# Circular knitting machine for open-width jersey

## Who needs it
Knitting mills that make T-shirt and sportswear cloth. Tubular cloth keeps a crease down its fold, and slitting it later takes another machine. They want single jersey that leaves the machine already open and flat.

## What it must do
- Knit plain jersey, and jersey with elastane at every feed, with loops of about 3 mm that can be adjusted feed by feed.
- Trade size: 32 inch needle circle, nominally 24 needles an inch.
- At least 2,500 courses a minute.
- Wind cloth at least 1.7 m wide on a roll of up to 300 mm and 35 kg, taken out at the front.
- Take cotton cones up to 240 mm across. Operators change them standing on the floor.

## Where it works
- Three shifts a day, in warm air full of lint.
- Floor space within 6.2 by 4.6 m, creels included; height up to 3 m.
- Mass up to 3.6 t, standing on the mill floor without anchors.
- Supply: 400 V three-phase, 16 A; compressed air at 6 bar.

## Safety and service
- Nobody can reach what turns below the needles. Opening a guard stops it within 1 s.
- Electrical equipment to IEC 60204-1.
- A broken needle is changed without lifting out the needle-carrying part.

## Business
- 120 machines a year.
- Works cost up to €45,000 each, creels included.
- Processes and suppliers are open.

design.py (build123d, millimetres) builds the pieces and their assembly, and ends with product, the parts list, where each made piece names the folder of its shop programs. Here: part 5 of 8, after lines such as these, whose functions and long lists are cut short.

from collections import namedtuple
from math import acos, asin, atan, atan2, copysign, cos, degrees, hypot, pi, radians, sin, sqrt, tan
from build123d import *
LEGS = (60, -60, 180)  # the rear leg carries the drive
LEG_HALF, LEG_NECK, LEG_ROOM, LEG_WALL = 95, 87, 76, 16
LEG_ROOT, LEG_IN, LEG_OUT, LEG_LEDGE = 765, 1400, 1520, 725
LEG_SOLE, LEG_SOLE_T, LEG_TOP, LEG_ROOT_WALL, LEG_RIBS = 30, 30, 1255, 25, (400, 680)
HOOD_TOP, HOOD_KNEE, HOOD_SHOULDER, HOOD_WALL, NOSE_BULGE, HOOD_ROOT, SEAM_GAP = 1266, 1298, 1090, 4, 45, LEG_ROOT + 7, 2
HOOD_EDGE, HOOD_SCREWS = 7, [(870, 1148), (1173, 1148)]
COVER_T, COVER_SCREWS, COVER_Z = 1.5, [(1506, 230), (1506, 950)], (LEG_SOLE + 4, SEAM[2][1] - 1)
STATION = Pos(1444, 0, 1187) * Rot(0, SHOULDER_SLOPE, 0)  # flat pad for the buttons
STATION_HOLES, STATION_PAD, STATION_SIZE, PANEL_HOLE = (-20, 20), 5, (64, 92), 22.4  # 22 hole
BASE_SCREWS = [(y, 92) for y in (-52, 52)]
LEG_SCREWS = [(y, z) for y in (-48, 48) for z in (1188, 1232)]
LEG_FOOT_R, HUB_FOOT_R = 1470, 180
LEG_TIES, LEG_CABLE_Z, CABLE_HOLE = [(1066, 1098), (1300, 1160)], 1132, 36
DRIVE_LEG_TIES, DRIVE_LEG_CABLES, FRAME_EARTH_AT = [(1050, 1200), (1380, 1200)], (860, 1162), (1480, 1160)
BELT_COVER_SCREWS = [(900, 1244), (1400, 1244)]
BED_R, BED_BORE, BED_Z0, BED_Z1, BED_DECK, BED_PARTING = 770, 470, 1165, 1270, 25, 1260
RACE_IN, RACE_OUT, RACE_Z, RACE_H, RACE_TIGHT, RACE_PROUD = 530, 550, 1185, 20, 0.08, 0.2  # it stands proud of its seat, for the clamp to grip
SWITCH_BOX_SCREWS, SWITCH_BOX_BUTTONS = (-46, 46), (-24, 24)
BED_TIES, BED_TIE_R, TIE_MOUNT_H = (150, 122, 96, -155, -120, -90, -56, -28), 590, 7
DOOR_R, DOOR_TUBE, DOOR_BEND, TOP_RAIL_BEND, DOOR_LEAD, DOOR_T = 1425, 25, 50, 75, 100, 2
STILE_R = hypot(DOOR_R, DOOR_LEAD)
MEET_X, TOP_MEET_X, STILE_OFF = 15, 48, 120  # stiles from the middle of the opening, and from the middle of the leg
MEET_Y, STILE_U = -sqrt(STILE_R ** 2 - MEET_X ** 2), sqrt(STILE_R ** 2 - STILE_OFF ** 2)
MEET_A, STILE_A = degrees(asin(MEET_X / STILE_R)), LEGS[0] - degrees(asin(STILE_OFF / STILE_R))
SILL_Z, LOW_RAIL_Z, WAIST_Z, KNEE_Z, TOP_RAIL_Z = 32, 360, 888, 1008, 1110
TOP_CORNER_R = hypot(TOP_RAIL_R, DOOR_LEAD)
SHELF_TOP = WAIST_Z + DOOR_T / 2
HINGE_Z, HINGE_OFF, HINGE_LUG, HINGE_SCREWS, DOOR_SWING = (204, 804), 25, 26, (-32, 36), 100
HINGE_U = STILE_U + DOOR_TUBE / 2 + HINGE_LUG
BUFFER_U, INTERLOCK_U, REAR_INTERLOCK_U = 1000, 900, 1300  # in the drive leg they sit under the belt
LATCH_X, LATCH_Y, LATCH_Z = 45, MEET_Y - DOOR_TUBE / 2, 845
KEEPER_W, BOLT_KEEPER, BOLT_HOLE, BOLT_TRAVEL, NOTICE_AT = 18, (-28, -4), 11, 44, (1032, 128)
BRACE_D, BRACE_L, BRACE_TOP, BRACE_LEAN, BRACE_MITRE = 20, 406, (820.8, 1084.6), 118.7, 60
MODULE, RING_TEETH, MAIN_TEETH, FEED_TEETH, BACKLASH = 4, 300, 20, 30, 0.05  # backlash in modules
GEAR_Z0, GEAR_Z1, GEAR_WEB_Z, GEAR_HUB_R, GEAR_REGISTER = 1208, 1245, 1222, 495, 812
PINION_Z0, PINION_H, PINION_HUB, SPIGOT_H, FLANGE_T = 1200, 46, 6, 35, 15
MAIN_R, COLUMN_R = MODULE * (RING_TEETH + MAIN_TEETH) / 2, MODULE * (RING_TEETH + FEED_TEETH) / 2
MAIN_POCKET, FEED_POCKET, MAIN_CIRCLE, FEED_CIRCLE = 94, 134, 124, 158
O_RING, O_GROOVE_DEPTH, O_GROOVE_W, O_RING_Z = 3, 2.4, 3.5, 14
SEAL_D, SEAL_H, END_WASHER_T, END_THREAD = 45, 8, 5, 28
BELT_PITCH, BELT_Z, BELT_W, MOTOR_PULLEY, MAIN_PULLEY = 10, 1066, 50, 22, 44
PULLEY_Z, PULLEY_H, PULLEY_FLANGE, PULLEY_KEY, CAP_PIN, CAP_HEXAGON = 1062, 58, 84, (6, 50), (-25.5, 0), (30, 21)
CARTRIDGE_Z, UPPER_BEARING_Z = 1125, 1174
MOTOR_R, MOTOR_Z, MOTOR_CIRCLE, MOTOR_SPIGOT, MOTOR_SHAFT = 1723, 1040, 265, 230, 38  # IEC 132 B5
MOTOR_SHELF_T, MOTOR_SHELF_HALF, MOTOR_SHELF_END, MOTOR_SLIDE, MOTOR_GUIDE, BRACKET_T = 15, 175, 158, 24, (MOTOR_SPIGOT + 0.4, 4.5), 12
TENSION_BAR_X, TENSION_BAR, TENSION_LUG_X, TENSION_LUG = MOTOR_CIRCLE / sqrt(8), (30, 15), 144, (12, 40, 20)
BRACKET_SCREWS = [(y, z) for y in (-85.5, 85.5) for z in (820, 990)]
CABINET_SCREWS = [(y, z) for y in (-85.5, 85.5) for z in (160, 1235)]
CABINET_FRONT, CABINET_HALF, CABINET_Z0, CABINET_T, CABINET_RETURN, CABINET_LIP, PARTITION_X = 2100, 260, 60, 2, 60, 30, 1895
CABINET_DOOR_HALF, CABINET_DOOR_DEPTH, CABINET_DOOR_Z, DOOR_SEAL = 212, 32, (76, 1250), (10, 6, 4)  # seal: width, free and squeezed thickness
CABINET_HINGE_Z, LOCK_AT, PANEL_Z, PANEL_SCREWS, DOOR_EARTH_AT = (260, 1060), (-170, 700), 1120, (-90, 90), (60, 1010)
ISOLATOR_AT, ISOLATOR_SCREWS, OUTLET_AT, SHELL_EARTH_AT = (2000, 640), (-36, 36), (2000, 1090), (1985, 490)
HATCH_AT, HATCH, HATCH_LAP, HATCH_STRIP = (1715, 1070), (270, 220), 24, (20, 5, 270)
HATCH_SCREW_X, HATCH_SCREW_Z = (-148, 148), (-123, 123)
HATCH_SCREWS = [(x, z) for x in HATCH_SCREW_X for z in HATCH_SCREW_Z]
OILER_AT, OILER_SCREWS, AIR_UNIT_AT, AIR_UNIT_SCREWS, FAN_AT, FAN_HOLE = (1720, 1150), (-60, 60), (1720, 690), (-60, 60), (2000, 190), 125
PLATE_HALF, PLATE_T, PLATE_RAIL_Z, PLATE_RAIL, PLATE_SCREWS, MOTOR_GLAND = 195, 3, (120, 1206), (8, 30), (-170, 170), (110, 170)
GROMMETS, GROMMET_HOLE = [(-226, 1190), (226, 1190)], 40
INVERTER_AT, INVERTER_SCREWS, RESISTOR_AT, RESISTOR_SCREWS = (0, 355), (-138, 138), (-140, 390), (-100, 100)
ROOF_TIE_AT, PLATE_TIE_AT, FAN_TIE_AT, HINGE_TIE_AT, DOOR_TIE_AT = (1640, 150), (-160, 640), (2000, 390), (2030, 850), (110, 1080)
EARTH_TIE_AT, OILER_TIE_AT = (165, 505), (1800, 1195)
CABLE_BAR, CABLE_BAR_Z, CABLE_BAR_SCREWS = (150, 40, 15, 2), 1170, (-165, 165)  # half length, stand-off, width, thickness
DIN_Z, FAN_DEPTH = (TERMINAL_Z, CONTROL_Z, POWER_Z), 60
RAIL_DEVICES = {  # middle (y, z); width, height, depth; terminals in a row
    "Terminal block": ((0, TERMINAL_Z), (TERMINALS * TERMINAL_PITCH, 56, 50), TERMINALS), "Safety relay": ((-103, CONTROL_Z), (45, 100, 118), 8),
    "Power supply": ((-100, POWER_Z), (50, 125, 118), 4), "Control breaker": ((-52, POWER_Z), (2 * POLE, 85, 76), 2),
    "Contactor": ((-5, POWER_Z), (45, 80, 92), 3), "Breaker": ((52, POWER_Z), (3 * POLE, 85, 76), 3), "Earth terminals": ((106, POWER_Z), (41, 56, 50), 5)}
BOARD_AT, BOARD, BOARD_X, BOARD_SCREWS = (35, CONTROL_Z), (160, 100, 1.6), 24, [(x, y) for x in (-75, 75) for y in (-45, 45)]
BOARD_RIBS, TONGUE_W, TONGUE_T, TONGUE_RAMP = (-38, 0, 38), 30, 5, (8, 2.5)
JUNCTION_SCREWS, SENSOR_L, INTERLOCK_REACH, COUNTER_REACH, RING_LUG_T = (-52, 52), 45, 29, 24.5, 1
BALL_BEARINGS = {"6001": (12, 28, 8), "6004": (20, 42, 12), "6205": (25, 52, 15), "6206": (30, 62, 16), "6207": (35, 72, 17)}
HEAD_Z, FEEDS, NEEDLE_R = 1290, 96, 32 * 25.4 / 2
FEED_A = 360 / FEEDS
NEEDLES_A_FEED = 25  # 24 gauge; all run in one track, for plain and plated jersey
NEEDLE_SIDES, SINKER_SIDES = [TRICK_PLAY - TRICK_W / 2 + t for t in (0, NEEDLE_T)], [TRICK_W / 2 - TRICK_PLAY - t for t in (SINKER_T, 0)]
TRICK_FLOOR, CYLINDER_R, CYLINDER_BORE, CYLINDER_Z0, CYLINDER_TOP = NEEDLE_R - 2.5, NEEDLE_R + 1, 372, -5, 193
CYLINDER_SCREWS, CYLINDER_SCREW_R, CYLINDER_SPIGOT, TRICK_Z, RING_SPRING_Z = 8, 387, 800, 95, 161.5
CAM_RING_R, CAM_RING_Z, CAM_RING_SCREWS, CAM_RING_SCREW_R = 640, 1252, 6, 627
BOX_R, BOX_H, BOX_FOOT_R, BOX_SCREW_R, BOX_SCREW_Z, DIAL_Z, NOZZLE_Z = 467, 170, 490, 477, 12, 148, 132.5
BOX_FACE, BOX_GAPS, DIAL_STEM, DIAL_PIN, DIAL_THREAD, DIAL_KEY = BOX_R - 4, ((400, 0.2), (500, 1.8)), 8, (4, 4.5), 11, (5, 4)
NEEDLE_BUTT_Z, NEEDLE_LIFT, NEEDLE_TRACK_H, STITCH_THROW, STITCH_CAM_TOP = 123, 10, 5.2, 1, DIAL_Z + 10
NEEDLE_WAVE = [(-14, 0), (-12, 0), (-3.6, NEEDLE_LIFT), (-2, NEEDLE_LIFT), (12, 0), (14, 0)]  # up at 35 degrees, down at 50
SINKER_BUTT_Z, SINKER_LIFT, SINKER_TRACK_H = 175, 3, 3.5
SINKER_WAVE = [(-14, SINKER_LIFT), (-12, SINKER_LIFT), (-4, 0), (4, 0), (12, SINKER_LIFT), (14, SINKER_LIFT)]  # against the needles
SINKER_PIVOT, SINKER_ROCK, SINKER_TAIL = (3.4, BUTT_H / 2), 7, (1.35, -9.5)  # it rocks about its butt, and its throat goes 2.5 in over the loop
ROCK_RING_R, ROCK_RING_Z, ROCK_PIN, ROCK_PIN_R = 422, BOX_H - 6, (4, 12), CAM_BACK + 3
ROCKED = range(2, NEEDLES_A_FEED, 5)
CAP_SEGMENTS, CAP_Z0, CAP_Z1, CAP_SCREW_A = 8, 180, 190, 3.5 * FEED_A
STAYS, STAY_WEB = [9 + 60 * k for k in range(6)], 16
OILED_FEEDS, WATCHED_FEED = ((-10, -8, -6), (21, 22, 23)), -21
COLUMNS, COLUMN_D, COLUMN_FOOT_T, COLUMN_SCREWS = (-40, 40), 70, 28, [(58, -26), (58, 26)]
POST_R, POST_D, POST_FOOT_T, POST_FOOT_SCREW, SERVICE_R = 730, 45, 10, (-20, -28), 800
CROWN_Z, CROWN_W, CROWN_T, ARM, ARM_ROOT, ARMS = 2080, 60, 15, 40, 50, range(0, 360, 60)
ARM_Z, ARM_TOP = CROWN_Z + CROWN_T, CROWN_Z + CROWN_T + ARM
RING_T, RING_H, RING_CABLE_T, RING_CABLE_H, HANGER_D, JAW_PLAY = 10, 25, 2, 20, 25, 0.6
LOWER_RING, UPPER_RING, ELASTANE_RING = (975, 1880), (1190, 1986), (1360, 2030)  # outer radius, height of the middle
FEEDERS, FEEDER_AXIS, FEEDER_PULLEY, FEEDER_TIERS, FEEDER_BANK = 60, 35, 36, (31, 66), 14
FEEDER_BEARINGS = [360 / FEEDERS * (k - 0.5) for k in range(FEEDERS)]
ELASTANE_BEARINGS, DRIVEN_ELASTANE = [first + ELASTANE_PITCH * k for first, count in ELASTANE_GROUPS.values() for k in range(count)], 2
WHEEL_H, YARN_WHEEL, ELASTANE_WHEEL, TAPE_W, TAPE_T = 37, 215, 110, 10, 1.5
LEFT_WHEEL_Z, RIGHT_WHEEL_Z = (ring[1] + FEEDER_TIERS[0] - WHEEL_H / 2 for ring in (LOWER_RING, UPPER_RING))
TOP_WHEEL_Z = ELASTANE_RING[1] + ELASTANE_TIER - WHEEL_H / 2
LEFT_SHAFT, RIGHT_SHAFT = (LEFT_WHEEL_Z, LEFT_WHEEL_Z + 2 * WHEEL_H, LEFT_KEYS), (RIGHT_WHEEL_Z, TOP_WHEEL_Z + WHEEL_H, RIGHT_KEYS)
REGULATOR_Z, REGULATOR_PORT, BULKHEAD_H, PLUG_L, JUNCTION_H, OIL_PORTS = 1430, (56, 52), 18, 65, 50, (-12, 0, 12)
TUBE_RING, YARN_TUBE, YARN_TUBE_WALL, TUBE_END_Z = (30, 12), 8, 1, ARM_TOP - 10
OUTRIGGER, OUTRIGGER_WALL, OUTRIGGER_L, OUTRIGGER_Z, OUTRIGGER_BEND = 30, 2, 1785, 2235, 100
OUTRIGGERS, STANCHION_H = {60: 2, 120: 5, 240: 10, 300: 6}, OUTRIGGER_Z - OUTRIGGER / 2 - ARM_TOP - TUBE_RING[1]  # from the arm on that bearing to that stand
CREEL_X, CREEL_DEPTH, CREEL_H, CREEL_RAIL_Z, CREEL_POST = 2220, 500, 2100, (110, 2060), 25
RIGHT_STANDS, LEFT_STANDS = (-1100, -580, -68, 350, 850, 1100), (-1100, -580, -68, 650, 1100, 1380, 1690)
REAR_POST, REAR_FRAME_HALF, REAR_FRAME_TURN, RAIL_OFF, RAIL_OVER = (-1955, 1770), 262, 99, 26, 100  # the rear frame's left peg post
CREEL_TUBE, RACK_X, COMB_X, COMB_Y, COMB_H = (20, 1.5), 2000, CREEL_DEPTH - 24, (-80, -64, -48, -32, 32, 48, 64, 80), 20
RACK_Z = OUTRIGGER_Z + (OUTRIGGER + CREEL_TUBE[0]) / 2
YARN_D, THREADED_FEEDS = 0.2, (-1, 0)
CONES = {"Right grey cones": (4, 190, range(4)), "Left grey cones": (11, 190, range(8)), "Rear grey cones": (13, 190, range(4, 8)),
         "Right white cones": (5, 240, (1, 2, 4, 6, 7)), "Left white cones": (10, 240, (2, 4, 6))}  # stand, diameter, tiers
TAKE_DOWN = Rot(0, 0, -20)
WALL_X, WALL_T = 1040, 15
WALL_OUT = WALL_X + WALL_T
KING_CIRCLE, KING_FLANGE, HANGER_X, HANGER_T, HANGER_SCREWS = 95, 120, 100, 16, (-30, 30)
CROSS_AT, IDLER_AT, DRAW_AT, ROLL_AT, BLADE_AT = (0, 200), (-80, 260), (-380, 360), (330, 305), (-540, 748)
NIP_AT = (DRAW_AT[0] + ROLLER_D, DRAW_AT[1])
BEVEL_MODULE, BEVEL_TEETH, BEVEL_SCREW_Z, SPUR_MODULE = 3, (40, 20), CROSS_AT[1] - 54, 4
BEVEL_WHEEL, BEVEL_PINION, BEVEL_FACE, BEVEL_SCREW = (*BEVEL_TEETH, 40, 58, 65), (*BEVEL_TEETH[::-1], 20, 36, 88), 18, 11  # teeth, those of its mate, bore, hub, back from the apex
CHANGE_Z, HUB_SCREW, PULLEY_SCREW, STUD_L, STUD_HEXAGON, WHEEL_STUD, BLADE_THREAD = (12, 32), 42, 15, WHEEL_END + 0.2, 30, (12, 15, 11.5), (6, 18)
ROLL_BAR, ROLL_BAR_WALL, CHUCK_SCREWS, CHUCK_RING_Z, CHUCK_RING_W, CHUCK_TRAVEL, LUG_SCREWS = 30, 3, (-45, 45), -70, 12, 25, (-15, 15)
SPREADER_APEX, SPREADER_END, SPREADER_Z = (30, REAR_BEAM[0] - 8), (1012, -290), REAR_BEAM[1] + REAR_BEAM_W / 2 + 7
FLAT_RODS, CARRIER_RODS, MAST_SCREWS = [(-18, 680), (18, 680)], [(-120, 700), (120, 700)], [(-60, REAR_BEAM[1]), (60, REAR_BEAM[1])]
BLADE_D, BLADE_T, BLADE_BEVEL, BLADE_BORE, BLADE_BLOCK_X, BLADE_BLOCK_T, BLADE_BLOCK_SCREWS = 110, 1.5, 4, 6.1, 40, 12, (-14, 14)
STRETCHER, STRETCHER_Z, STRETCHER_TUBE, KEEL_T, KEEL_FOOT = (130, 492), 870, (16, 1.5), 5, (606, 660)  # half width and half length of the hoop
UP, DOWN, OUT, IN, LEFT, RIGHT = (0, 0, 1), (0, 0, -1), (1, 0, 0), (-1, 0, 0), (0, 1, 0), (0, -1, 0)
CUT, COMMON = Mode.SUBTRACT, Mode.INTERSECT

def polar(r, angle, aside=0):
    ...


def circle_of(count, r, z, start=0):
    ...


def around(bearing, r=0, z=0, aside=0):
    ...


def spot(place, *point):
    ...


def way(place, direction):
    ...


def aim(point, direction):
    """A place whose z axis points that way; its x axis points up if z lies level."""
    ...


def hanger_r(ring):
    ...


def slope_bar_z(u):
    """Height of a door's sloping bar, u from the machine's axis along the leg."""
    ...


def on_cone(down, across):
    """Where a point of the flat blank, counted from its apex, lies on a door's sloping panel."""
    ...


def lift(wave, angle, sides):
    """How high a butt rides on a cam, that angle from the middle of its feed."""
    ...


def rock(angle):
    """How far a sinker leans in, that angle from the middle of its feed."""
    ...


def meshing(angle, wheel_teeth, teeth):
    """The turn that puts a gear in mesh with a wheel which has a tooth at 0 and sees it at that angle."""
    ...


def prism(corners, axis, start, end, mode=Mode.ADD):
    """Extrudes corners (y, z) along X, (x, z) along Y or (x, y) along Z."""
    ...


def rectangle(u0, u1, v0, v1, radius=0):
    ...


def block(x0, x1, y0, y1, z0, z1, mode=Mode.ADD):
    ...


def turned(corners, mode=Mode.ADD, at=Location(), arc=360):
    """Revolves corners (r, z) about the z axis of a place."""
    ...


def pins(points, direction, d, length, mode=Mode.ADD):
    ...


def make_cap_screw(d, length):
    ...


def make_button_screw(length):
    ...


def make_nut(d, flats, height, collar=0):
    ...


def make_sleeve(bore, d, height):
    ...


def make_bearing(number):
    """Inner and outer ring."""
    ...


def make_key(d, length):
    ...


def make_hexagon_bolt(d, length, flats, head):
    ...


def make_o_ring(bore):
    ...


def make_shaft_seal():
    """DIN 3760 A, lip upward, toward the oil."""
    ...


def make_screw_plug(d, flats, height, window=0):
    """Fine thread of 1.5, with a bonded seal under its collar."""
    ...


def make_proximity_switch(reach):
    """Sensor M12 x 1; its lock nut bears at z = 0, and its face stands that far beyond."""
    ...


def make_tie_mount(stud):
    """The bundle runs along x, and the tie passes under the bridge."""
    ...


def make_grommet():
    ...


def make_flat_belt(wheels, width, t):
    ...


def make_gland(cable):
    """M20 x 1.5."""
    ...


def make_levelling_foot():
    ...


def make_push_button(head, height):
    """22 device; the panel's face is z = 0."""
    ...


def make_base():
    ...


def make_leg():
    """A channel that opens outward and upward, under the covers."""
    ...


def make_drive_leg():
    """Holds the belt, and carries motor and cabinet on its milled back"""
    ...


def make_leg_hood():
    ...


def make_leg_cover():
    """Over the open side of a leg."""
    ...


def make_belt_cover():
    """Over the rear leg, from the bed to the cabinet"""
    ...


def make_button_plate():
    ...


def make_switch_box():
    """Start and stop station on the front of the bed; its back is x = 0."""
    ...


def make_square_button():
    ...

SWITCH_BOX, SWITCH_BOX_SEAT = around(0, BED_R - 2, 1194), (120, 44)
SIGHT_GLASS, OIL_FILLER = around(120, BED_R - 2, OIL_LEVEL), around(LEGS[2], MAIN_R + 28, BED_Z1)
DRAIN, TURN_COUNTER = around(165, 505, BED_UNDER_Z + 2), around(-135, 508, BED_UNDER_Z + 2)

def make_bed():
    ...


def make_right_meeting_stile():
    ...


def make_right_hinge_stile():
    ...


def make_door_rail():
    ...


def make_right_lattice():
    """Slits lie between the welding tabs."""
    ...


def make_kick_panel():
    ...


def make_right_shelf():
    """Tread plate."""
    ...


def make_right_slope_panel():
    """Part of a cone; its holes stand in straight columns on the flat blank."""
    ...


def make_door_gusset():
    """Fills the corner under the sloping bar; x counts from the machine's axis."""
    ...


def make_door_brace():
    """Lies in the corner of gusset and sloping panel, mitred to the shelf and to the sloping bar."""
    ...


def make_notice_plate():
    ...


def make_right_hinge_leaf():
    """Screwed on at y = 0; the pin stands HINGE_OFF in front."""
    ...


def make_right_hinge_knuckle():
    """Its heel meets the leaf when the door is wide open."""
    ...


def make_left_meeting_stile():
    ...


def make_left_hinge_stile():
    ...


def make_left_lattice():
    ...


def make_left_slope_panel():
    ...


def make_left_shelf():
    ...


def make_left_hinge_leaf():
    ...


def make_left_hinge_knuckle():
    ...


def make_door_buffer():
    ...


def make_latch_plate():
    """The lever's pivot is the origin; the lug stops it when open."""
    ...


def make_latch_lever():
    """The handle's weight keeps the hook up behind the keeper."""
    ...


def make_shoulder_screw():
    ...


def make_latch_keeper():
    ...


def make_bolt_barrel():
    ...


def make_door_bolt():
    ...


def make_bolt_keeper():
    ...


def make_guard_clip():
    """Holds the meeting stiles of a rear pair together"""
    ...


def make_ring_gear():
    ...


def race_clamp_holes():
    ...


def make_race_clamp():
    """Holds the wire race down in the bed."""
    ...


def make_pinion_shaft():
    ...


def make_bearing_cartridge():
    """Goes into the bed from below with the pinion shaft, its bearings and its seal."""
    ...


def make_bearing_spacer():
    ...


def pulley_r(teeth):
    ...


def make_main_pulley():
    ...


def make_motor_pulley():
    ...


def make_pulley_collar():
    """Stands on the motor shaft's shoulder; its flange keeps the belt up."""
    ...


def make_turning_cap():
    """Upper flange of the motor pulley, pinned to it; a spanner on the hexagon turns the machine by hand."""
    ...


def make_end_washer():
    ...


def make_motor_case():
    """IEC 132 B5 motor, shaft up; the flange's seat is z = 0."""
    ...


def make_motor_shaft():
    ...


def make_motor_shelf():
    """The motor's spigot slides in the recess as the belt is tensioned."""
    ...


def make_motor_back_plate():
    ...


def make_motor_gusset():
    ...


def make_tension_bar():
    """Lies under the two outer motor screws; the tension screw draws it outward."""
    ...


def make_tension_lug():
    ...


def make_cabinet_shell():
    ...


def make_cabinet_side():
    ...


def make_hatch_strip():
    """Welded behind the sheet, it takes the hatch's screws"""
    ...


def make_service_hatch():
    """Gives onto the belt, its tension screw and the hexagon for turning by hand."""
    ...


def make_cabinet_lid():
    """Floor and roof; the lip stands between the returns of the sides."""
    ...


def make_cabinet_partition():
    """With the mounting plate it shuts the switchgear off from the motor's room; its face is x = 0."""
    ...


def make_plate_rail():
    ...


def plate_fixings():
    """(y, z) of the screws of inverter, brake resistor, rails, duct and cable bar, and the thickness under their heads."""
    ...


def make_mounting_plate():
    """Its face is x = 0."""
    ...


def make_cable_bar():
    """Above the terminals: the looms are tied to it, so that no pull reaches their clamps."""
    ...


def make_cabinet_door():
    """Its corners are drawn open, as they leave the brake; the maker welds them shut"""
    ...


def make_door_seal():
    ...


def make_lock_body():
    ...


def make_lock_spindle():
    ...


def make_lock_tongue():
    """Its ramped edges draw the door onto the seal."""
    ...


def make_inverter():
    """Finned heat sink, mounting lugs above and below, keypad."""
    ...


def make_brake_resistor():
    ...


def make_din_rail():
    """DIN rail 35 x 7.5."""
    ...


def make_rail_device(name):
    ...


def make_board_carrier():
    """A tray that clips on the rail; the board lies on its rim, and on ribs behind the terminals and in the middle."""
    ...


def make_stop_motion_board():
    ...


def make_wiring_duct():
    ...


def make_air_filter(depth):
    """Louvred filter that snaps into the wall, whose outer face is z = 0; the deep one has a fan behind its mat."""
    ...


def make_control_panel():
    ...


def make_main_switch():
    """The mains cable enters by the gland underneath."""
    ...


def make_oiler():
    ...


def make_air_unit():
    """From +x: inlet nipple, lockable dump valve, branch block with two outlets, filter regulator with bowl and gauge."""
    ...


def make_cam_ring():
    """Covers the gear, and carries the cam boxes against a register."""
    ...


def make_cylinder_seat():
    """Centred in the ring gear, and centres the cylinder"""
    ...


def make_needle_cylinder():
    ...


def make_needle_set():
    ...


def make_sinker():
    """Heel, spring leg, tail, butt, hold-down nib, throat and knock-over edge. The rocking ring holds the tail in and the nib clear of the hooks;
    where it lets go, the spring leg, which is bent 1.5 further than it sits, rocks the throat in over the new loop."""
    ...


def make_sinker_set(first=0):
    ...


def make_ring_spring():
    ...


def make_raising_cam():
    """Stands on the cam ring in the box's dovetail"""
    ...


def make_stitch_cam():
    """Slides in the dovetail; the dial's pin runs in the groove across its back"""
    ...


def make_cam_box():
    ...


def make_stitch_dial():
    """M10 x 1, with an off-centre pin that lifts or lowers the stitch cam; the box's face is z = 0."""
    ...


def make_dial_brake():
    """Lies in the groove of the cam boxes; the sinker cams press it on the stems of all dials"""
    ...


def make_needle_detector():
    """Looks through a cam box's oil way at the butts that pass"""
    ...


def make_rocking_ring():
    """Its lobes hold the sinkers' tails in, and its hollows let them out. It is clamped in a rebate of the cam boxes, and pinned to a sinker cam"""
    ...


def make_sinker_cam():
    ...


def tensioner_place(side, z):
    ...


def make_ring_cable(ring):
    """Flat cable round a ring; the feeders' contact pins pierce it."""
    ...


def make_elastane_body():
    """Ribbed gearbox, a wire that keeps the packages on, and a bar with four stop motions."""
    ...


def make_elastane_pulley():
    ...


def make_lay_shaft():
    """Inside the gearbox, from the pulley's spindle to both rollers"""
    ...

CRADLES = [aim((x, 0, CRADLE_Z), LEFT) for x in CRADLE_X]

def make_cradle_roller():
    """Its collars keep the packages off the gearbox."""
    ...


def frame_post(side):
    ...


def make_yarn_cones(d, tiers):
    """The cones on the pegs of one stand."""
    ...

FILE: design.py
def make_cloth():
    """The tube hangs from the needles, passes the stretcher, is flattened between the rods, slit, and opened over the spreaders."""
    r, waist, top, rods = CYLINDER_BORE - 5, 1110, HEAD_Z + CYLINDER_TOP, FLAT_RODS[0][1]
    half, reach = (size + STRETCHER_TUBE[0] / 2 + 3 for size in STRETCHER)
    ovals = ((r, r, waist), (half, reach, STRETCHER_Z + 6), (half, reach, STRETCHER_Z - 6), (5, reach, rods + 14))
    with BuildPart() as tube:
        turned([(r, waist), (r, top), (398, top), (398, top + 1), (r - 1, top + 1), (r - 1, waist)])
    with BuildPart() as wedge:
        for inset, mode in ((0, Mode.ADD), (1.5, CUT)):
            rings = [[tuple(Vector(*polar(a - inset, t), z) + Vector(0, copysign(b - a, 180 - t))) for t in range(3, 360, 6)] for a, b, z in ovals]
            facets = [(one[k - 1], one[k], other[k - j]) for pair in zip(rings, rings[1:]) for j, (one, other) in enumerate((pair, pair[::-1])) for k in range(len(one))]
            add(Solid(Shell([Face(Wire.make_polygon(corners)) for corners in (rings[0], rings[-1], *facets)])), mode=mode)
        block(-8, 8, -560, -400, rods, BLADE_AT[1] + BLADE_D / 2, CUT)
    wings = [Solid.extrude(Face(Wire.make_polygon([(s * x, y, z) for x, y, z in corners])), (0, 0.5, 1)) for s in (-1, 1) for corners in (
        [(4, 480, rods - 16), (4, -500, rods - 16), (940, -240, SPREADER_Z + 28)],
        [(1, 480, SPREADER_Z - 30), (940, -250, SPREADER_Z - 30), (1, -345, DRAW_AT[1] + 38)],
        [(3, -346, DRAW_AT[1] + 36), (940, -252, SPREADER_Z - 33), (940, -346, DRAW_AT[1] + 36)])]
    return Compound([tube.part.solid(), wedge.part.solid(), *wings])


def make_cloth_roll():
    with BuildPart() as p:
        pins([(-940, 0, 0)], OUT, 200, 1880)
        prism(rectangle(-ROLL_BAR / 2, ROLL_BAR / 2, -ROLL_BAR / 2, ROLL_BAR / 2, 4), "X", -940, 940, CUT)
    return p.part


# ---------------------------------------------------------------- assembly

def copies(piece, places):
    return [place * piece for place in places]


def seats(places, points, direction):
    return [place * aim(point, direction) for place in places for point in points]


def names(piece, count, lot=0):
    """The names of count copies; lot 1 is the next count of them."""
    return [f"{piece}-{lot * count + k + 1}" for k in range(count)]


def nth(number, *pieces):
    return [f"{piece}-{number}" for piece in pieces]


def put(what, direction=UP, travel=80, place=Location()):
    return {"put": [what] if isinstance(what, str) else what, "from": way(place, direction), "travel": travel}


def thread_in(what, place, *moves):
    """The moves lead from its place outward."""
    return {"put": [what] if isinstance(what, str) else what, "path": [way(place, move) for move in moves]}


def unit(name, first, *rest):
    return {"group": name, "steps": [{"put": [first] if isinstance(first, str) else first}, *rest]}


def wound(*belts):
    return [{"put": [belt], "in_place": "wound"} for belt in belts]


def joint(name, on, place, direction=UP, kind="hinge", **more):
    """Moves the body of the same name."""
    return {"name": name, "type": kind, "on": on, "moves": name, "at": spot(place), "axis": way(place, direction), **more}


def port(on, place, point, out, by="fitting", row=None, pitch=5):
    return {"on": on, "by": by, "at": spot(place, *point), "out": way(place, out), **({"row": way(place, row), "pitch": pitch} if row else {})}


def tie(on, place, point, along):
    return {"tie": on, **breakout(place, point, along)}


def breakout(place, point, along):
    return {"at": spot(place, *point), "along": way(place, along)}


def through(place, *points):
    return [spot(place, *point) for point in points]


def dressed(*via, **more):
    return {"via": list(via), "dressed": True, **more}


def tied(*via):
    return {"via": list(via), "cover": "ties"}


def wires(start, end, size, *nets):
    """Pin to like pin: (net, colour, amps) for each."""
    return [[net, f"{start}.{k + 1}", f"{end}.{k + 1}", f"{size} mm2 {colour}", amps] for k, (net, colour, amps) in enumerate(nets)]


def cable(start, end, size, d, *nets, kind="cable", first=1):
    """Its cores are (net, colour, amps); at the start they lie on the pins from the first on."""
    return {"kind": f"{len(nets)}x{size} {kind}", "d": d, "from": start, "to": end,
            "cores": [[net, str(k + first), str(k + 1), colour, amps] for k, (net, colour, amps) in enumerate(nets)]}


def tubing(start, end, d):
    return {"kind": f"yellow PU hose {d}x{0.625 * d:g}", "d": d, "from": start, "to": end}


def hose(name, d, start, end, run, **holds):
    return {"name": name, "ends": {"in": start, "out": end}, "holds": holds, "runs": [["in", *run, "out"]], "cables": [tubing("in", "out", d)]}


def taut(corners):
    """A yarn that runs straight from corner to corner."""
    spans = [(Vector(a), Vector(b), (Vector(b) - Vector(a)).normalized()) for a, b in zip(corners, corners[1:])]
    return {"d": YARN_D, "finish": "white fabric", "through": [["frame", tuple(point), tuple(heading)] for a, b, heading in spans for point in (a + heading, b - heading)]}


def made(material, finish, *pieces, **more):
    return {piece: {"folder": piece.lower().replace(" ", "_").replace("-", "_"), "material": material, "finish": finish, **more} for piece in pieces}


def standard(name, *pieces, **more):
    return {piece: {"bought": name, **more} for piece in pieces}


def bought(name, finish, material, grams, **more):
    return {"bought": name, "finish": finish, "material": material, "grams": grams, **more}


def thread(d, pitch, start, end, male=False):
    return {"male": male, "d": d, "pitch": pitch, "from": start, "to": end}


if __name__ == "__main__":
    here, head, td = Location(), Pos(0, 0, HEAD_Z), TAKE_DOWN
    legs = [around(a) for a in LEGS]
    rear, stations = legs[2], [leg * STATION for leg in legs[:2]]
    both_sides = lambda places, points, half: [leg * aim((u, s * half, z), (0, s, 0)) for leg in places for s in (1, -1) for u, z in points]
    bays = [Rot(0, 0, 120 * k) for k in range(3)]
    doors = [(bay, s) for s in (1, -1) for bay in bays]  # three right ones, then three left ones
    by_cabinet = (1, 5)  # the leaves on the rear leg
    swept = [bay * Rot(0, 0, 0 if s > 0 else -MEET_A - STILE_A) for bay, s in doors]
    jambs = [(bay * around(s * LEGS[0]), s) for bay, s in doors]
    leaves = [leg * Pos(HINGE_U, -s * LEG_HALF, z) for leg, s in jambs for z in HINGE_Z]
    knuckles = [leg * Pos(HINGE_U, -s * (LEG_HALF + HINGE_OFF), z) for leg, s in jambs for z in HINGE_Z]
    cabinet_leaves = [rear * Pos(CABINET_FRONT, CABINET_DOOR_HALF + HINGE_LUG, z) * Rot(0, 0, 90) for z in CABINET_HINGE_Z]
    cabinet_knuckles = [leaf * Pos(0, -HINGE_OFF, 0) for leaf in cabinet_leaves]
    latch = Pos(LATCH_X, LATCH_Y, LATCH_Z)
    bolt = Pos(0, MEET_Y, KNEE_Z) * Rot(degrees(atan2(TOP_RAIL_Z - KNEE_Z, STILE_R - TOP_CORNER_R)), 0, 0) * Pos(0, 70, DOOR_TUBE / 2)
    main, motor, plate = around(LEGS[2], MAIN_R), around(LEGS[2], MOTOR_R), rear * Pos(PARTITION_X, 0, 0)
    shelf, cap = motor * Pos(0, 0, MOTOR_Z + MOTOR_SHELF_T), motor * Pos(0, 0, PULLEY_Z + PULLEY_H)
    on_rail = {name: plate * Pos(0, *at) for name, (at, *_) in RAIL_DEVICES.items()}
    on_wall = lambda side, at: rear * Pos(at[0], side * CABINET_HALF, at[1])
    isolator, oiler, air_unit, hatch = on_wall(1, ISOLATOR_AT), on_wall(-1, OILER_AT), on_wall(-1, AIR_UNIT_AT), on_wall(1, HATCH_AT)
    door_face = rear * Pos(CABINET_FRONT + CABINET_DOOR_DEPTH, 0, 0)
    lock, gland = door_face * aim((0, *LOCK_AT), OUT), plate * aim((0, *MOTOR_GLAND), OUT)
    board = plate * Plane((BOARD_X, *BOARD_AT), x_dir=LEFT, z_dir=OUT).location
    earth_studs = [on_wall(1, SHELL_EARTH_AT) * aim((0, 0, 0), RIGHT), door_face * aim((0, *DOOR_EARTH_AT), IN)]
    in_leg = lambda leg, s, u, z: leg * Plane((u, s * LEG_ROOM, z), x_dir=OUT, z_dir=(0, -s, 0)).location
    interlocks = [leg * aim((u, -s * LEG_ROOM, slope_bar_z(u)), (0, -s, 0)) for d, (leg, s) in enumerate(jambs) for u in [REAR_INTERLOCK_U if d in by_cabinet else INTERLOCK_U]]
    tie_mounts = ([in_leg(rear, s, *at) for s in (-1, 1) for at in DRIVE_LEG_TIES[::-1]] + [around(a, BED_TIE_R, BED_Z0) * Rot(180, 0, 90) for a in BED_TIES]
                  + [in_leg(leg, s, *at) for leg, s in jambs[::3] for at in LEG_TIES])
    sticking = lambda point, along, normal: rear * Plane(point, x_dir=along, z_dir=normal).location
    tie_pads = [*[sticking((ROOF_TIE_AT[0], s * ROOF_TIE_AT[1], HOOD_TOP), (*polar(1, 30 * s), 0), DOWN) for s in (-1, 1)], sticking((PARTITION_X, *PLATE_TIE_AT), UP, OUT),
                *[sticking((x, s * (CABINET_HALF - CABINET_T), z), UP, (0, -s, 0)) for s, (x, z) in ((-1, FAN_TIE_AT), (1, HINGE_TIE_AT))],
                sticking((CABINET_FRONT + CABINET_DOOR_DEPTH - CABINET_T, *DOOR_TIE_AT), UP, IN), sticking((PARTITION_X, *EARTH_TIE_AT), LEFT, OUT),
                sticking((OILER_TIE_AT[0], CABINET_T - CABINET_HALF, OILER_TIE_AT[1]), IN, LEFT)]
    pinion = main * Rot(0, 0, meshing(LEGS[2] - 90, RING_TEETH, MAIN_TEETH) + 90 - LEGS[2])
    columns = [around(a, COLUMN_R) for a in COLUMNS]
    shafts = [column * Rot(0, 0, meshing(a - 90, RING_TEETH, FEED_TEETH) + 90 - a) for a, column in zip(COLUMNS, columns)]
    on_shafts = lambda left, right: [shaft * Pos(0, 0, z) for shaft, heights in zip(shafts, (left, right)) for z in heights]
    feed_bearings = on_shafts((PINION_Z0 - 15, LEFT_WHEEL_Z - 15), (PINION_Z0 - 15, RIGHT_WHEEL_Z - 15))
    feeds = [around(FEED_A * k, 0, HEAD_Z) for k in range(FEEDS)]
    dials = [feed * aim((BOX_FACE, 0, DIAL_Z), OUT) for feed in feeds]
    nozzles = [feeds[k] * aim((BOX_FACE, 0, NOZZLE_Z), OUT) for group in OILED_FEEDS for k in group]
    detector = feeds[WATCHED_FEED] * aim((BOX_FACE, 0, NOZZLE_Z), OUT)
    segments = [head * Rot(0, 0, FEED_A / 2 + 360 * k / CAP_SEGMENTS) for k in range(CAP_SEGMENTS)]
    tricks = [FEED_A * (k - NEEDLES_A_FEED // 2) / NEEDLES_A_FEED for k in range(NEEDLES_A_FEED)]
    needles, sinkers = ([(feeds[0] * Rot(0, 0, a), lift(wave, a, sides)) for a in tricks] for wave, sides in ((NEEDLE_WAVE, NEEDLE_SIDES), (SINKER_WAVE, SINKER_SIDES)))
    rocked, sinkers = [sinkers[k] for k in ROCKED], [sinker for k, sinker in enumerate(sinkers) if k not in ROCKED]
    butts = lambda blades, z0: [place * Pos(0, 0, z0 + z) for place, z in blades]
    leans, pivot = [rock(tricks[k]) for k in ROCKED], Pos(NEEDLE_R + SINKER_PIVOT[0], 0, SINKER_PIVOT[1])
    pivots = [butt * pivot for butt in butts(rocked, SINKER_BUTT_Z)]
    stays, arms = [around(a, 0, BED_Z1) for a in STAYS], [around(a) for a in ARMS]
    feeders = [around(a, *ring) for a in FEEDER_BEARINGS[:2] for ring in (LOWER_RING, UPPER_RING)]
    pair_bearings, bank_bearings = (FEEDER_BEARINGS[2], FEEDER_BEARINGS[-1]), FEEDER_BEARINGS[3 + FEEDER_BANK // 2::FEEDER_BANK]
    elastane, gearbox = around(ELASTANE_BEARINGS[DRIVEN_ELASTANE], *ELASTANE_RING), make_elastane_body()
    rotors = [make_elastane_pulley(), make_lay_shaft(), *copies(make_cradle_roller(), CRADLES)]
    tensioners = [tensioner_place(s, z + WHEEL_H / 2) for s, z in ((-1, LEFT_WHEEL_Z), (1, RIGHT_WHEEL_Z), (1, TOP_WHEEL_Z))]
    ring_cables = [Pos(0, 0, ring[1] - RING_CABLE_H / 2) * make_ring_cable(ring) for ring in (LOWER_RING, UPPER_RING, ELASTANE_RING)]
    regulator, plug = around(LEGS[0], POST_R, REGULATOR_Z), around(LEGS[1], SERVICE_R, BED_Z1 + POST_FOOT_T + BULKHEAD_H)
    stands = [Pos(CREEL_X, y, 0) for y in RIGHT_STANDS] + [Pos(-CREEL_X, y, 0) * Rot(0, 0, 180) for y in LEFT_STANDS]
    rear_frame = Pos(*REAR_POST, 0) * Rot(0, 0, REAR_FRAME_TURN) * Pos(0, -REAR_FRAME_HALF, 0)
    peg_posts = [*stands, rear_frame * frame_post(1)]
    stanchions, plain_arms = [around(a, hanger_r(UPPER_RING), ARM_TOP + TUBE_RING[1]) for a in OUTRIGGERS], [around(a) for a in ARMS if a not in OUTRIGGERS]
    reaches = [(Vector(*spot(top)[:2], OUTRIGGER_Z), Vector(spot(stands[k], CREEL_DEPTH, 0, OUTRIGGER_Z))) for top, k in zip(stanchions, OUTRIGGERS.values())]
    outriggers = [Plane(start, x_dir=end - start, z_dir=UP).location for start, end in reaches]
    creel_rails = lambda s: [aim((s * x, RIGHT_STANDS[0] - RAIL_OVER, z), LEFT) for x, z in (*[(CREEL_X - RAIL_OFF, z) for z in CREEL_RAIL_Z], (RACK_X, RACK_Z))]
    cones = {name: peg_posts[k] * make_yarn_cones(d, tiers) for name, (k, d, tiers) in CONES.items()}
    along = lambda x, at, s=1: td * aim((s * x, *at), (s, 0, 0))  # on a take-down shaft, pointing to the right wall or the left one
    spreaders = [td * aim((s * SPREADER_APEX[0], SPREADER_APEX[1], SPREADER_Z), (s * (SPREADER_END[0] - SPREADER_APEX[0]), SPREADER_END[1] - SPREADER_APEX[1], 0)) for s in (1, -1)]
    chucks = [along(WALL_X, ROLL_AT, s) for s in (1, -1)]
    drivers = [td, td * Rot(0, 0, 180)]
    roller_bearings = [along(HANGER_X + 4, CROSS_AT), along(WALL_X, CROSS_AT), *[along(WALL_X, at, s) for at in (DRAW_AT, NIP_AT) for s in (1, -1)]]
    blade_bearings = [along(BLADE_BLOCK_X + 4, BLADE_AT), along(WALL_X, BLADE_AT)]
    shaft_ends = [pinion * aim((0, 0, PULLEY_Z), DOWN), *on_shafts([LEFT_SHAFT[1]], [RIGHT_SHAFT[1]]), along(WALL_OUT + STUD_L, IDLER_AT)]
    set_screws = [place * aim((d / 2 + 9, 0, 0), OUT) for place, d in (
        (td * Pos(0, 0, BEVEL_SCREW_Z), 40), (along(BEVEL_PINION[-1] - BEVEL_SCREW, CROSS_AT), 20), (along(WALL_OUT + HUB_SCREW, CROSS_AT), 20), (along(WALL_OUT + PULLEY_SCREW, DRAW_AT), 20),
        (along(WALL_OUT + PULLEY_SCREW, DRAW_AT, -1), 20), (along(WALL_OUT + HUB_SCREW, BLADE_AT), 12), (along(WALL_OUT + PULLEY_SCREW, ROLL_AT, -1), 20))]
    ball = {number: make_bearing(number) for number in BALL_BEARINGS}

    assembly = Compound(children=[
        here * make_base(),  # Base-1
        *copies(make_levelling_foot(), [around(a, r) for r in (LEG_FOOT_R, HUB_FOOT_R) for a in LEGS]),  # Levelling foot
        *copies(make_leg(), legs[:2]),  # Leg
        rear * make_drive_leg(),  # Drive leg-1
        *copies(make_cap_screw(16, 45), seats(legs, [(LEG_IN + LEG_WALL, *at) for at in BASE_SCREWS], OUT)),  # Base screw
        here * make_bed(),  # Bed-1
        *copies(make_cap_screw(16, 55), seats(legs, [(LEG_ROOT + LEG_ROOT_WALL, *at) for at in LEG_SCREWS], OUT)),  # Leg screw
        *copies(make_leg_hood(), legs[:2]),  # Leg hood
        *copies(make_button_screw(20), both_sides(legs[:2], HOOD_SCREWS, LEG_HALF - 2)),  # Hood screw
        *copies(make_leg_cover(), legs[:2]),  # Leg cover
        rear * make_belt_cover(),  # Belt cover-1
        *copies(make_button_screw(12), both_sides(legs[:2], COVER_SCREWS, LEG_HALF + COVER_T) + both_sides([rear], BELT_COVER_SCREWS, LEG_HALF + CABINET_T)),  # Cover screw
        *copies(make_button_plate(), stations),  # Button plate
        *copies(make_push_button(36, 26), seats(stations, [(0, STATION_HOLES[0], 1)], UP)),  # Emergency stop
        *copies(make_push_button(24, 16), seats(stations, [(0, STATION_HOLES[1], 1)], UP)),  # Inch button
        *copies(make_sleeve(22, 29, 6), seats(stations, [(0, y, -STATION_PAD) for y in STATION_HOLES], DOWN) + [lock * aim((0, 0, -CABINET_T), DOWN)]),  # Panel nut
        SWITCH_BOX * make_switch_box(),  # Switch box-1
        SWITCH_BOX * aim((22, -24, 0), OUT) * make_square_button(),  # Start button-1
        SWITCH_BOX * aim((22, 24, 0), OUT) * make_square_button(),  # Stop button-1
        *copies(make_cap_screw(4, 25), seats([SWITCH_BOX], [(17, y, 0) for y in SWITCH_BOX_SCREWS], OUT)),  # Switch box screw
        DRAIN * Rot(180, 0, 0) * make_screw_plug(16, 17, 11),  # Drain plug-1
        OIL_FILLER * make_screw_plug(20, 22, 12),  # Filler plug-1
        SIGHT_GLASS * aim((0, 0, 0), OUT) * make_screw_plug(20, 22, 9, 15),  # Sight glass-1
        TURN_COUNTER * make_proximity_switch(COUNTER_REACH),  # Turn counter-1
        *copies(make_tie_mount(10), tie_mounts),  # Tie mount
        *copies(make_tie_mount(0), tie_pads),  # Tie pad
        in_leg(rear, 1, *FRAME_EARTH_AT) * Pos(0, 0, RING_LUG_T) * make_button_screw(12),  # Earth screw-1

        *copies(make_right_meeting_stile(), bays),  # Right meeting stile
        *copies(make_left_meeting_stile(), bays),  # Left meeting stile
        *copies(make_right_hinge_stile(), bays),  # Right hinge stile
        *copies(make_left_hinge_stile(), bays),  # Left hinge stile
        *copies(make_right_lattice(), bays),  # Right lattice
        *copies(make_left_lattice(), bays),  # Left lattice
        *copies(make_right_slope_panel(), bays),  # Right slope panel
        *copies(make_left_slope_panel(), bays),  # Left slope panel
        *copies(make_door_rail(), [door * Pos(0, 0, z) for door in swept for z in (LOW_RAIL_Z, WAIST_Z)]),  # Door rail
        *copies(make_kick_panel(), swept),  # Kick panel
        *copies(make_right_shelf(), [bay * Pos(0, 0, SHELF_TOP - DOOR_T) for bay in bays]),  # Right shelf
        *copies(make_left_shelf(), [bay * Pos(0, 0, SHELF_TOP - DOOR_T) for bay in bays]),  # Left shelf
        *copies(make_door_gusset(), [leg * Pos(0, -s * STILE_OFF, 0) for leg, s in jambs]),  # Door gusset
        *copies(make_door_brace(), [leg * Pos(BRACE_TOP[0], -s * (STILE_OFF + 11), BRACE_TOP[1]) * Rot(0, BRACE_LEAN, 0) for leg, s in jambs]),  # Door brace
        *copies(make_notice_plate(), [on_cone(NOTICE_AT[0], s * NOTICE_AT[1]) * Pos(0, 0, DOOR_T) for s in (1, -1)]),  # Notice plate
        *copies(make_right_hinge_leaf(), leaves[:6] + cabinet_leaves),  # Right hinge leaf
        *copies(make_right_hinge_knuckle(), knuckles[:6] + cabinet_knuckles),  # Right hinge knuckle
        *copies(make_left_hinge_leaf(), leaves[6:]),  # Left hinge leaf
        *copies(make_left_hinge_knuckle(), knuckles[6:]),  # Left hinge knuckle
        *copies(make_button_screw(20), [leg * aim((HINGE_U + 4, -s * (LEG_HALF + 6), z + dz), (0, -s, 0)) for leg, s in jambs for z in HINGE_Z for dz in HINGE_SCREWS]),  # Hinge screw
        *copies(make_door_buffer(), [leg * aim((BUFFER_U, s * (2 - LEG_HALF), slope_bar_z(BUFFER_U)), (0, -s, 0)) for leg, s in jambs]),  # Door buffer
        *copies(make_proximity_switch(INTERLOCK_REACH), interlocks),  # Door interlock
        latch * make_latch_plate(),  # Latch plate-1
        latch * Pos(0, -8.1, 0) * make_latch_lever(),  # Latch lever-1
        latch * aim((0, -8, 0), RIGHT) * make_shoulder_screw(),  # Latch screw-1
        Pos(-MEET_X, LATCH_Y, LATCH_Z) * make_latch_keeper(),  # Latch keeper-1
        bolt * make_bolt_barrel(),  # Bolt barrel-1
        bolt * make_door_bolt(),  # Door bolt-1
        bolt * make_bolt_keeper(),  # Bolt keeper-1
        *copies(make_guard_clip(), [bay * Pos(0, MEET_Y, z) for bay in bays[1:] for z in HINGE_Z]),  # Guard clip

        Pos(0, 0, RACE_Z) * make_sleeve(2 * RACE_IN, 2 * RACE_IN + 16, RACE_H),  # Main race inner-1

        Pos(0, 0, RACE_Z) * make_sleeve(2 * RACE_IN + 16.1, 2 * RACE_OUT, RACE_H),  # Main race outer-1
        Pos(0, 0, RACE_Z + RACE_H) * make_race_clamp(),  # Race clamp-1
        *copies(make_button_screw(20), seats([Pos(0, 0, RACE_Z + RACE_H)], race_clamp_holes()[0].points, UP)),  # Race screw
        here * make_ring_gear(),  # Ring gear-1
        pinion * Pos(0, 0, PINION_Z0) * make_pinion_shaft(),  # Pinion shaft-1
        main * Pos(0, 0, BED_Z0) * make_bearing_cartridge(),  # Bearing cartridge-1
        *copies(ball["6207"][0], [main * Pos(0, 0, z) for z in (UPPER_BEARING_Z, CARTRIDGE_Z)]),  # Pinion bearing inner
        *copies(ball["6207"][1], [main * Pos(0, 0, z) for z in (UPPER_BEARING_Z, CARTRIDGE_Z)]),  # Pinion bearing outer
        main * Pos(0, 0, CARTRIDGE_Z + 17) * make_bearing_spacer(),  # Bearing spacer-1
        main * Pos(0, 0, PINION_Z0 - SEAL_H) * make_shaft_seal(),  # Shaft seal-1
        main * Pos(0, 0, BED_Z0 + O_RING_Z) * make_o_ring(MAIN_POCKET - 2 * O_RING),  # Cartridge O-ring-1
        *copies(make_o_ring(FEED_POCKET - 2 * O_RING), seats(columns, [(0, 0, BED_Z0 + O_RING_Z)], UP)),  # Flange O-ring
        *copies(make_cap_screw(8, 30), seats([main], circle_of(3, MAIN_CIRCLE / 2, BED_Z0 - FLANGE_T), DOWN) + seats(columns, circle_of(3, FEED_CIRCLE / 2, BED_Z0 - FLANGE_T), DOWN)),  # Flange screw
        pinion * Pos(0, 0, PULLEY_Z + 6) * make_key(35, 50),  # Pulley key-1
        pinion * Pos(0, 0, PULLEY_Z) * make_main_pulley(),  # Main pulley-1
        *copies(make_end_washer(), shaft_ends),  # End washer
        *copies(make_cap_screw(10, 25), seats(shaft_ends, [(0, 0, END_WASHER_T)], UP)),  # End screw
        cap * Pos(0, 0, END_WASHER_T) * make_cap_screw(12, 25),  # Motor end screw-1
        motor * Pos(0, 0, MOTOR_Z) * make_motor_case(),  # Motor case-1
        motor * Pos(0, 0, MOTOR_Z) * make_motor_shaft(),  # Motor shaft-1
        motor * Pos(0, 0, PULLEY_Z) * make_pulley_collar(),  # Pulley collar-1
        motor * Pos(0, 0, PULLEY_Z) * make_motor_pulley(),  # Motor pulley-1
        cap * make_turning_cap(),  # Turning cap-1
        cap * Pos(*CAP_PIN, -7) * make_sleeve(0, 5, 12),  # Cap pin-1
        rear * Pos(0, 0, BELT_Z) * make_flat_belt([(MAIN_R, 0, pulley_r(MAIN_PULLEY)), (MOTOR_R, 0, pulley_r(MOTOR_PULLEY))], BELT_W, 2),  # Main belt-1
        motor * Pos(0, 0, MOTOR_Z) * make_motor_shelf(),  # Motor shelf-1
        rear * Pos(LEG_OUT + CABINET_T, 0, MOTOR_Z) * make_motor_back_plate(),  # Motor back plate-1
        *copies(make_motor_gusset(), [rear * Pos(LEG_OUT + CABINET_T + BRACKET_T, y, MOTOR_Z) for y in (-158, 158)]),  # Motor gusset
        *copies(make_cap_screw(10, 35), seats([rear], [(LEG_OUT + CABINET_T + BRACKET_T, *at) for at in BRACKET_SCREWS], OUT)),  # Bracket screw
        shelf * Pos(TENSION_BAR_X, 0, 0) * make_tension_bar(),  # Tension bar-1
        shelf * Pos(TENSION_LUG_X, 0, 0) * make_tension_lug(),  # Tension lug-1
        shelf * aim((TENSION_LUG_X + TENSION_LUG[0], 0, TENSION_BAR[1] / 2), OUT) * Rot(0, 0, 30) * make_hexagon_bolt(8, 70, 13, 5.3),  # Tension screw-1
        *copies(make_cap_screw(12, 45), seats([shelf], [(-TENSION_BAR_X, s * TENSION_BAR_X, 0) for s in (1, -1)], UP)),  # Motor screw
        *copies(make_cap_screw(12, 60), seats([shelf], [(TENSION_BAR_X, s * TENSION_BAR_X, TENSION_BAR[1]) for s in (1, -1)], UP)),  # Tension bar screw
        *copies(make_nut(12, 18, 10.8, 3.6), seats([motor], circle_of(4, MOTOR_CIRCLE / 2, MOTOR_Z - 14, 45), DOWN)),  # Motor nut
        rear * make_cabinet_shell(),  # Cabinet shell-1
        rear * make_cabinet_side(),  # Cabinet side-1
        *copies(make_cabinet_lid(), [rear * Pos(LEG_OUT, 0, CABINET_Z0), rear * Pos(LEG_OUT, 0, HOOD_TOP) * Rot(180, 0, 0)]),  # Cabinet lid
        plate * Pos(-PLATE_T, 0, 0) * make_cabinet_partition(),  # Cabinet partition-1
        *copies(make_grommet(), seats([plate], [(-PLATE_T, *at) for at in GROMMETS], OUT)),  # Grommet
        *copies(make_cap_screw(10, 25), seats([rear], [(LEG_OUT + CABINET_T, *at) for at in CABINET_SCREWS], OUT)),  # Cabinet screw
        *copies(make_hatch_strip(), [hatch * Pos(x, -CABINET_T, 0) for x in HATCH_SCREW_X]),  # Hatch strip
        hatch * make_service_hatch(),  # Service hatch-1
        *copies(make_cap_screw(5, 10), seats([hatch], [(x, CABINET_T, z) for x, z in HATCH_SCREWS], LEFT)),  # Hatch screw
        *copies(make_plate_rail(), [plate * Pos(-PLATE_T - CABINET_T, 0, z) for z in PLATE_RAIL_Z]),  # Plate rail
        plate * make_mounting_plate(),  # Mounting plate-1
        *copies(make_button_screw(12), seats([plate], [(0, y, z) for y in PLATE_SCREWS for z in PLATE_RAIL_Z], OUT)),  # Plate screw
        gland * make_gland(10.1),  # Motor gland-1
        gland * aim((0, 0, -PLATE_T), DOWN) * make_nut(20, 26, 6),  # Gland nut-1
        rear * Pos(CABINET_FRONT, 0, 0) * make_cabinet_door(),  # Cabinet door-1
        rear * Pos(CABINET_FRONT, 0, 0) * make_door_seal(),  # Door seal-1
        lock * make_lock_body(),  # Lock body-1
        lock * make_lock_spindle(),  # Lock spindle-1
        lock * Pos(0, 0, -CABINET_DOOR_DEPTH - CABINET_T) * make_lock_tongue(),  # Lock tongue-1
        lock * aim((0, 0, -CABINET_DOOR_DEPTH - CABINET_T - TONGUE_T), DOWN) * make_button_screw(12),  # Tongue screw-1
        *copies(make_sleeve(0, 6, 16), earth_studs),  # Earth stud
        *copies(make_nut(6, 10, 5.2), seats(earth_studs, [(0, 0, CABINET_T + RING_LUG_T)], UP)),  # Earth nut
        plate * Pos(0, *INVERTER_AT) * make_inverter(),  # Inverter-1
        plate * Pos(0, *RESISTOR_AT) * make_brake_resistor(),  # Brake resistor-1
        plate * make_wiring_duct(),  # Wiring duct-1
        plate * Pos(0, 0, CABLE_BAR_Z) * make_cable_bar(),  # Cable bar-1
        *copies(make_din_rail(), [plate * Pos(0, 0, z) for z in DIN_Z]),  # DIN rail
        on_rail["Breaker"] * make_rail_device("Breaker"),  # Breaker-1
        on_rail["Control breaker"] * make_rail_device("Control breaker"),  # Control breaker-1
        on_rail["Contactor"] * make_rail_device("Contactor"),  # Contactor-1
        on_rail["Power supply"] * make_rail_device("Power supply"),  # Power supply-1
        on_rail["Safety relay"] * make_rail_device("Safety relay"),  # Safety relay-1
        on_rail["Terminal block"] * make_rail_device("Terminal block"),  # Terminal block-1
        on_rail["Earth terminals"] * make_rail_device("Earth terminals"),  # Earth terminals-1
        plate * Pos(0, *BOARD_AT) * make_board_carrier(),  # Board carrier-1
        board * make_stop_motion_board(),  # Stop-motion board-1
        *copies(make_cap_screw(3, 8), seats([board], [(*at, BOARD[2]) for at in BOARD_SCREWS], UP)),  # Board screw
        door_face * Pos(0, 0, PANEL_Z) * make_control_panel(),  # Control panel-1
        *copies(make_cap_screw(5, 10), seats([door_face], [(-CABINET_T, y, PANEL_Z) for y in PANEL_SCREWS], IN)),  # Panel screw
        *copies(make_cap_screw(5, 10), seats([plate], [(t, *at) for at, t in plate_fixings()], OUT)),  # Device screw
        isolator * make_main_switch(),  # Main switch-1
        oiler * make_oiler(),  # Oiler-1
        air_unit * make_air_unit(),  # Air unit-1
        *copies(make_cap_screw(5, 10), seats([isolator], [(0, -CABINET_T, z) for z in ISOLATOR_SCREWS], RIGHT) + seats([oiler], [(x, CABINET_T, 0) for x in OILER_SCREWS], LEFT)
                + seats([air_unit], [(x, CABINET_T, 0) for x in AIR_UNIT_SCREWS], LEFT)),  # Side screw
        on_wall(-1, FAN_AT) * aim((0, 0, 0), RIGHT) * make_air_filter(FAN_DEPTH),  # Filter fan-1
        on_wall(1, OUTLET_AT) * aim((0, 0, 0), LEFT) * make_air_filter(22),  # Outlet filter-1

        head * make_cam_ring(),  # Cam ring-1
        *copies(make_cap_screw(8, 25), seats([here], circle_of(CAM_RING_SCREWS, CAM_RING_SCREW_R, CAM_RING_Z + 8), UP)),  # Cam ring screw
        Pos(0, 0, GEAR_Z1 - 3) * make_cylinder_seat(),  # Cylinder seat-1
        head * make_needle_cylinder(),  # Needle cylinder-1
        *copies(make_cap_screw(8, 80), seats([here], circle_of(CYLINDER_SCREWS, CYLINDER_SCREW_R, GEAR_WEB_Z), DOWN)),  # Cylinder screw
        *copies(make_needle_set(), butts(needles, NEEDLE_BUTT_Z)),  # Needle set
        *copies(make_sinker_set(), butts(sinkers, SINKER_BUTT_Z)),  # Sinker set
        *copies(make_sinker_set(1), butts(rocked, SINKER_BUTT_Z)),  # Short sinker set
        *copies(make_sinker(), [place * Rot(0, -lean, 0) * pivot.inverse() for place, lean in zip(pivots, leans)]),  # Sinker
        head * Pos(0, 0, RING_SPRING_Z) * make_ring_spring(),  # Ring spring-1
        *copies(make_cam_box(), feeds),  # Cam box
        *copies(make_raising_cam(), feeds),  # Raising cam
        *copies(make_stitch_cam(), feeds),  # Stitch cam
        *copies(make_stitch_dial(), dials),  # Stitch dial
        head * make_dial_brake(),  # Dial brake-1
        detector * make_needle_detector(),  # Needle detector-1
        *copies(make_cap_screw(8, 25), seats(feeds, [(BOX_SCREW_R, 0, BOX_SCREW_Z)], UP)),  # Cam box screw
        head * make_rocking_ring(),  # Rocking ring-1
        segments[0] * Pos(ROCK_PIN_R, 0, ROCK_RING_Z) * make_sleeve(0, *ROCK_PIN),  # Rocking ring pin-1
        *copies(make_sinker_cam(), segments),  # Sinker cam
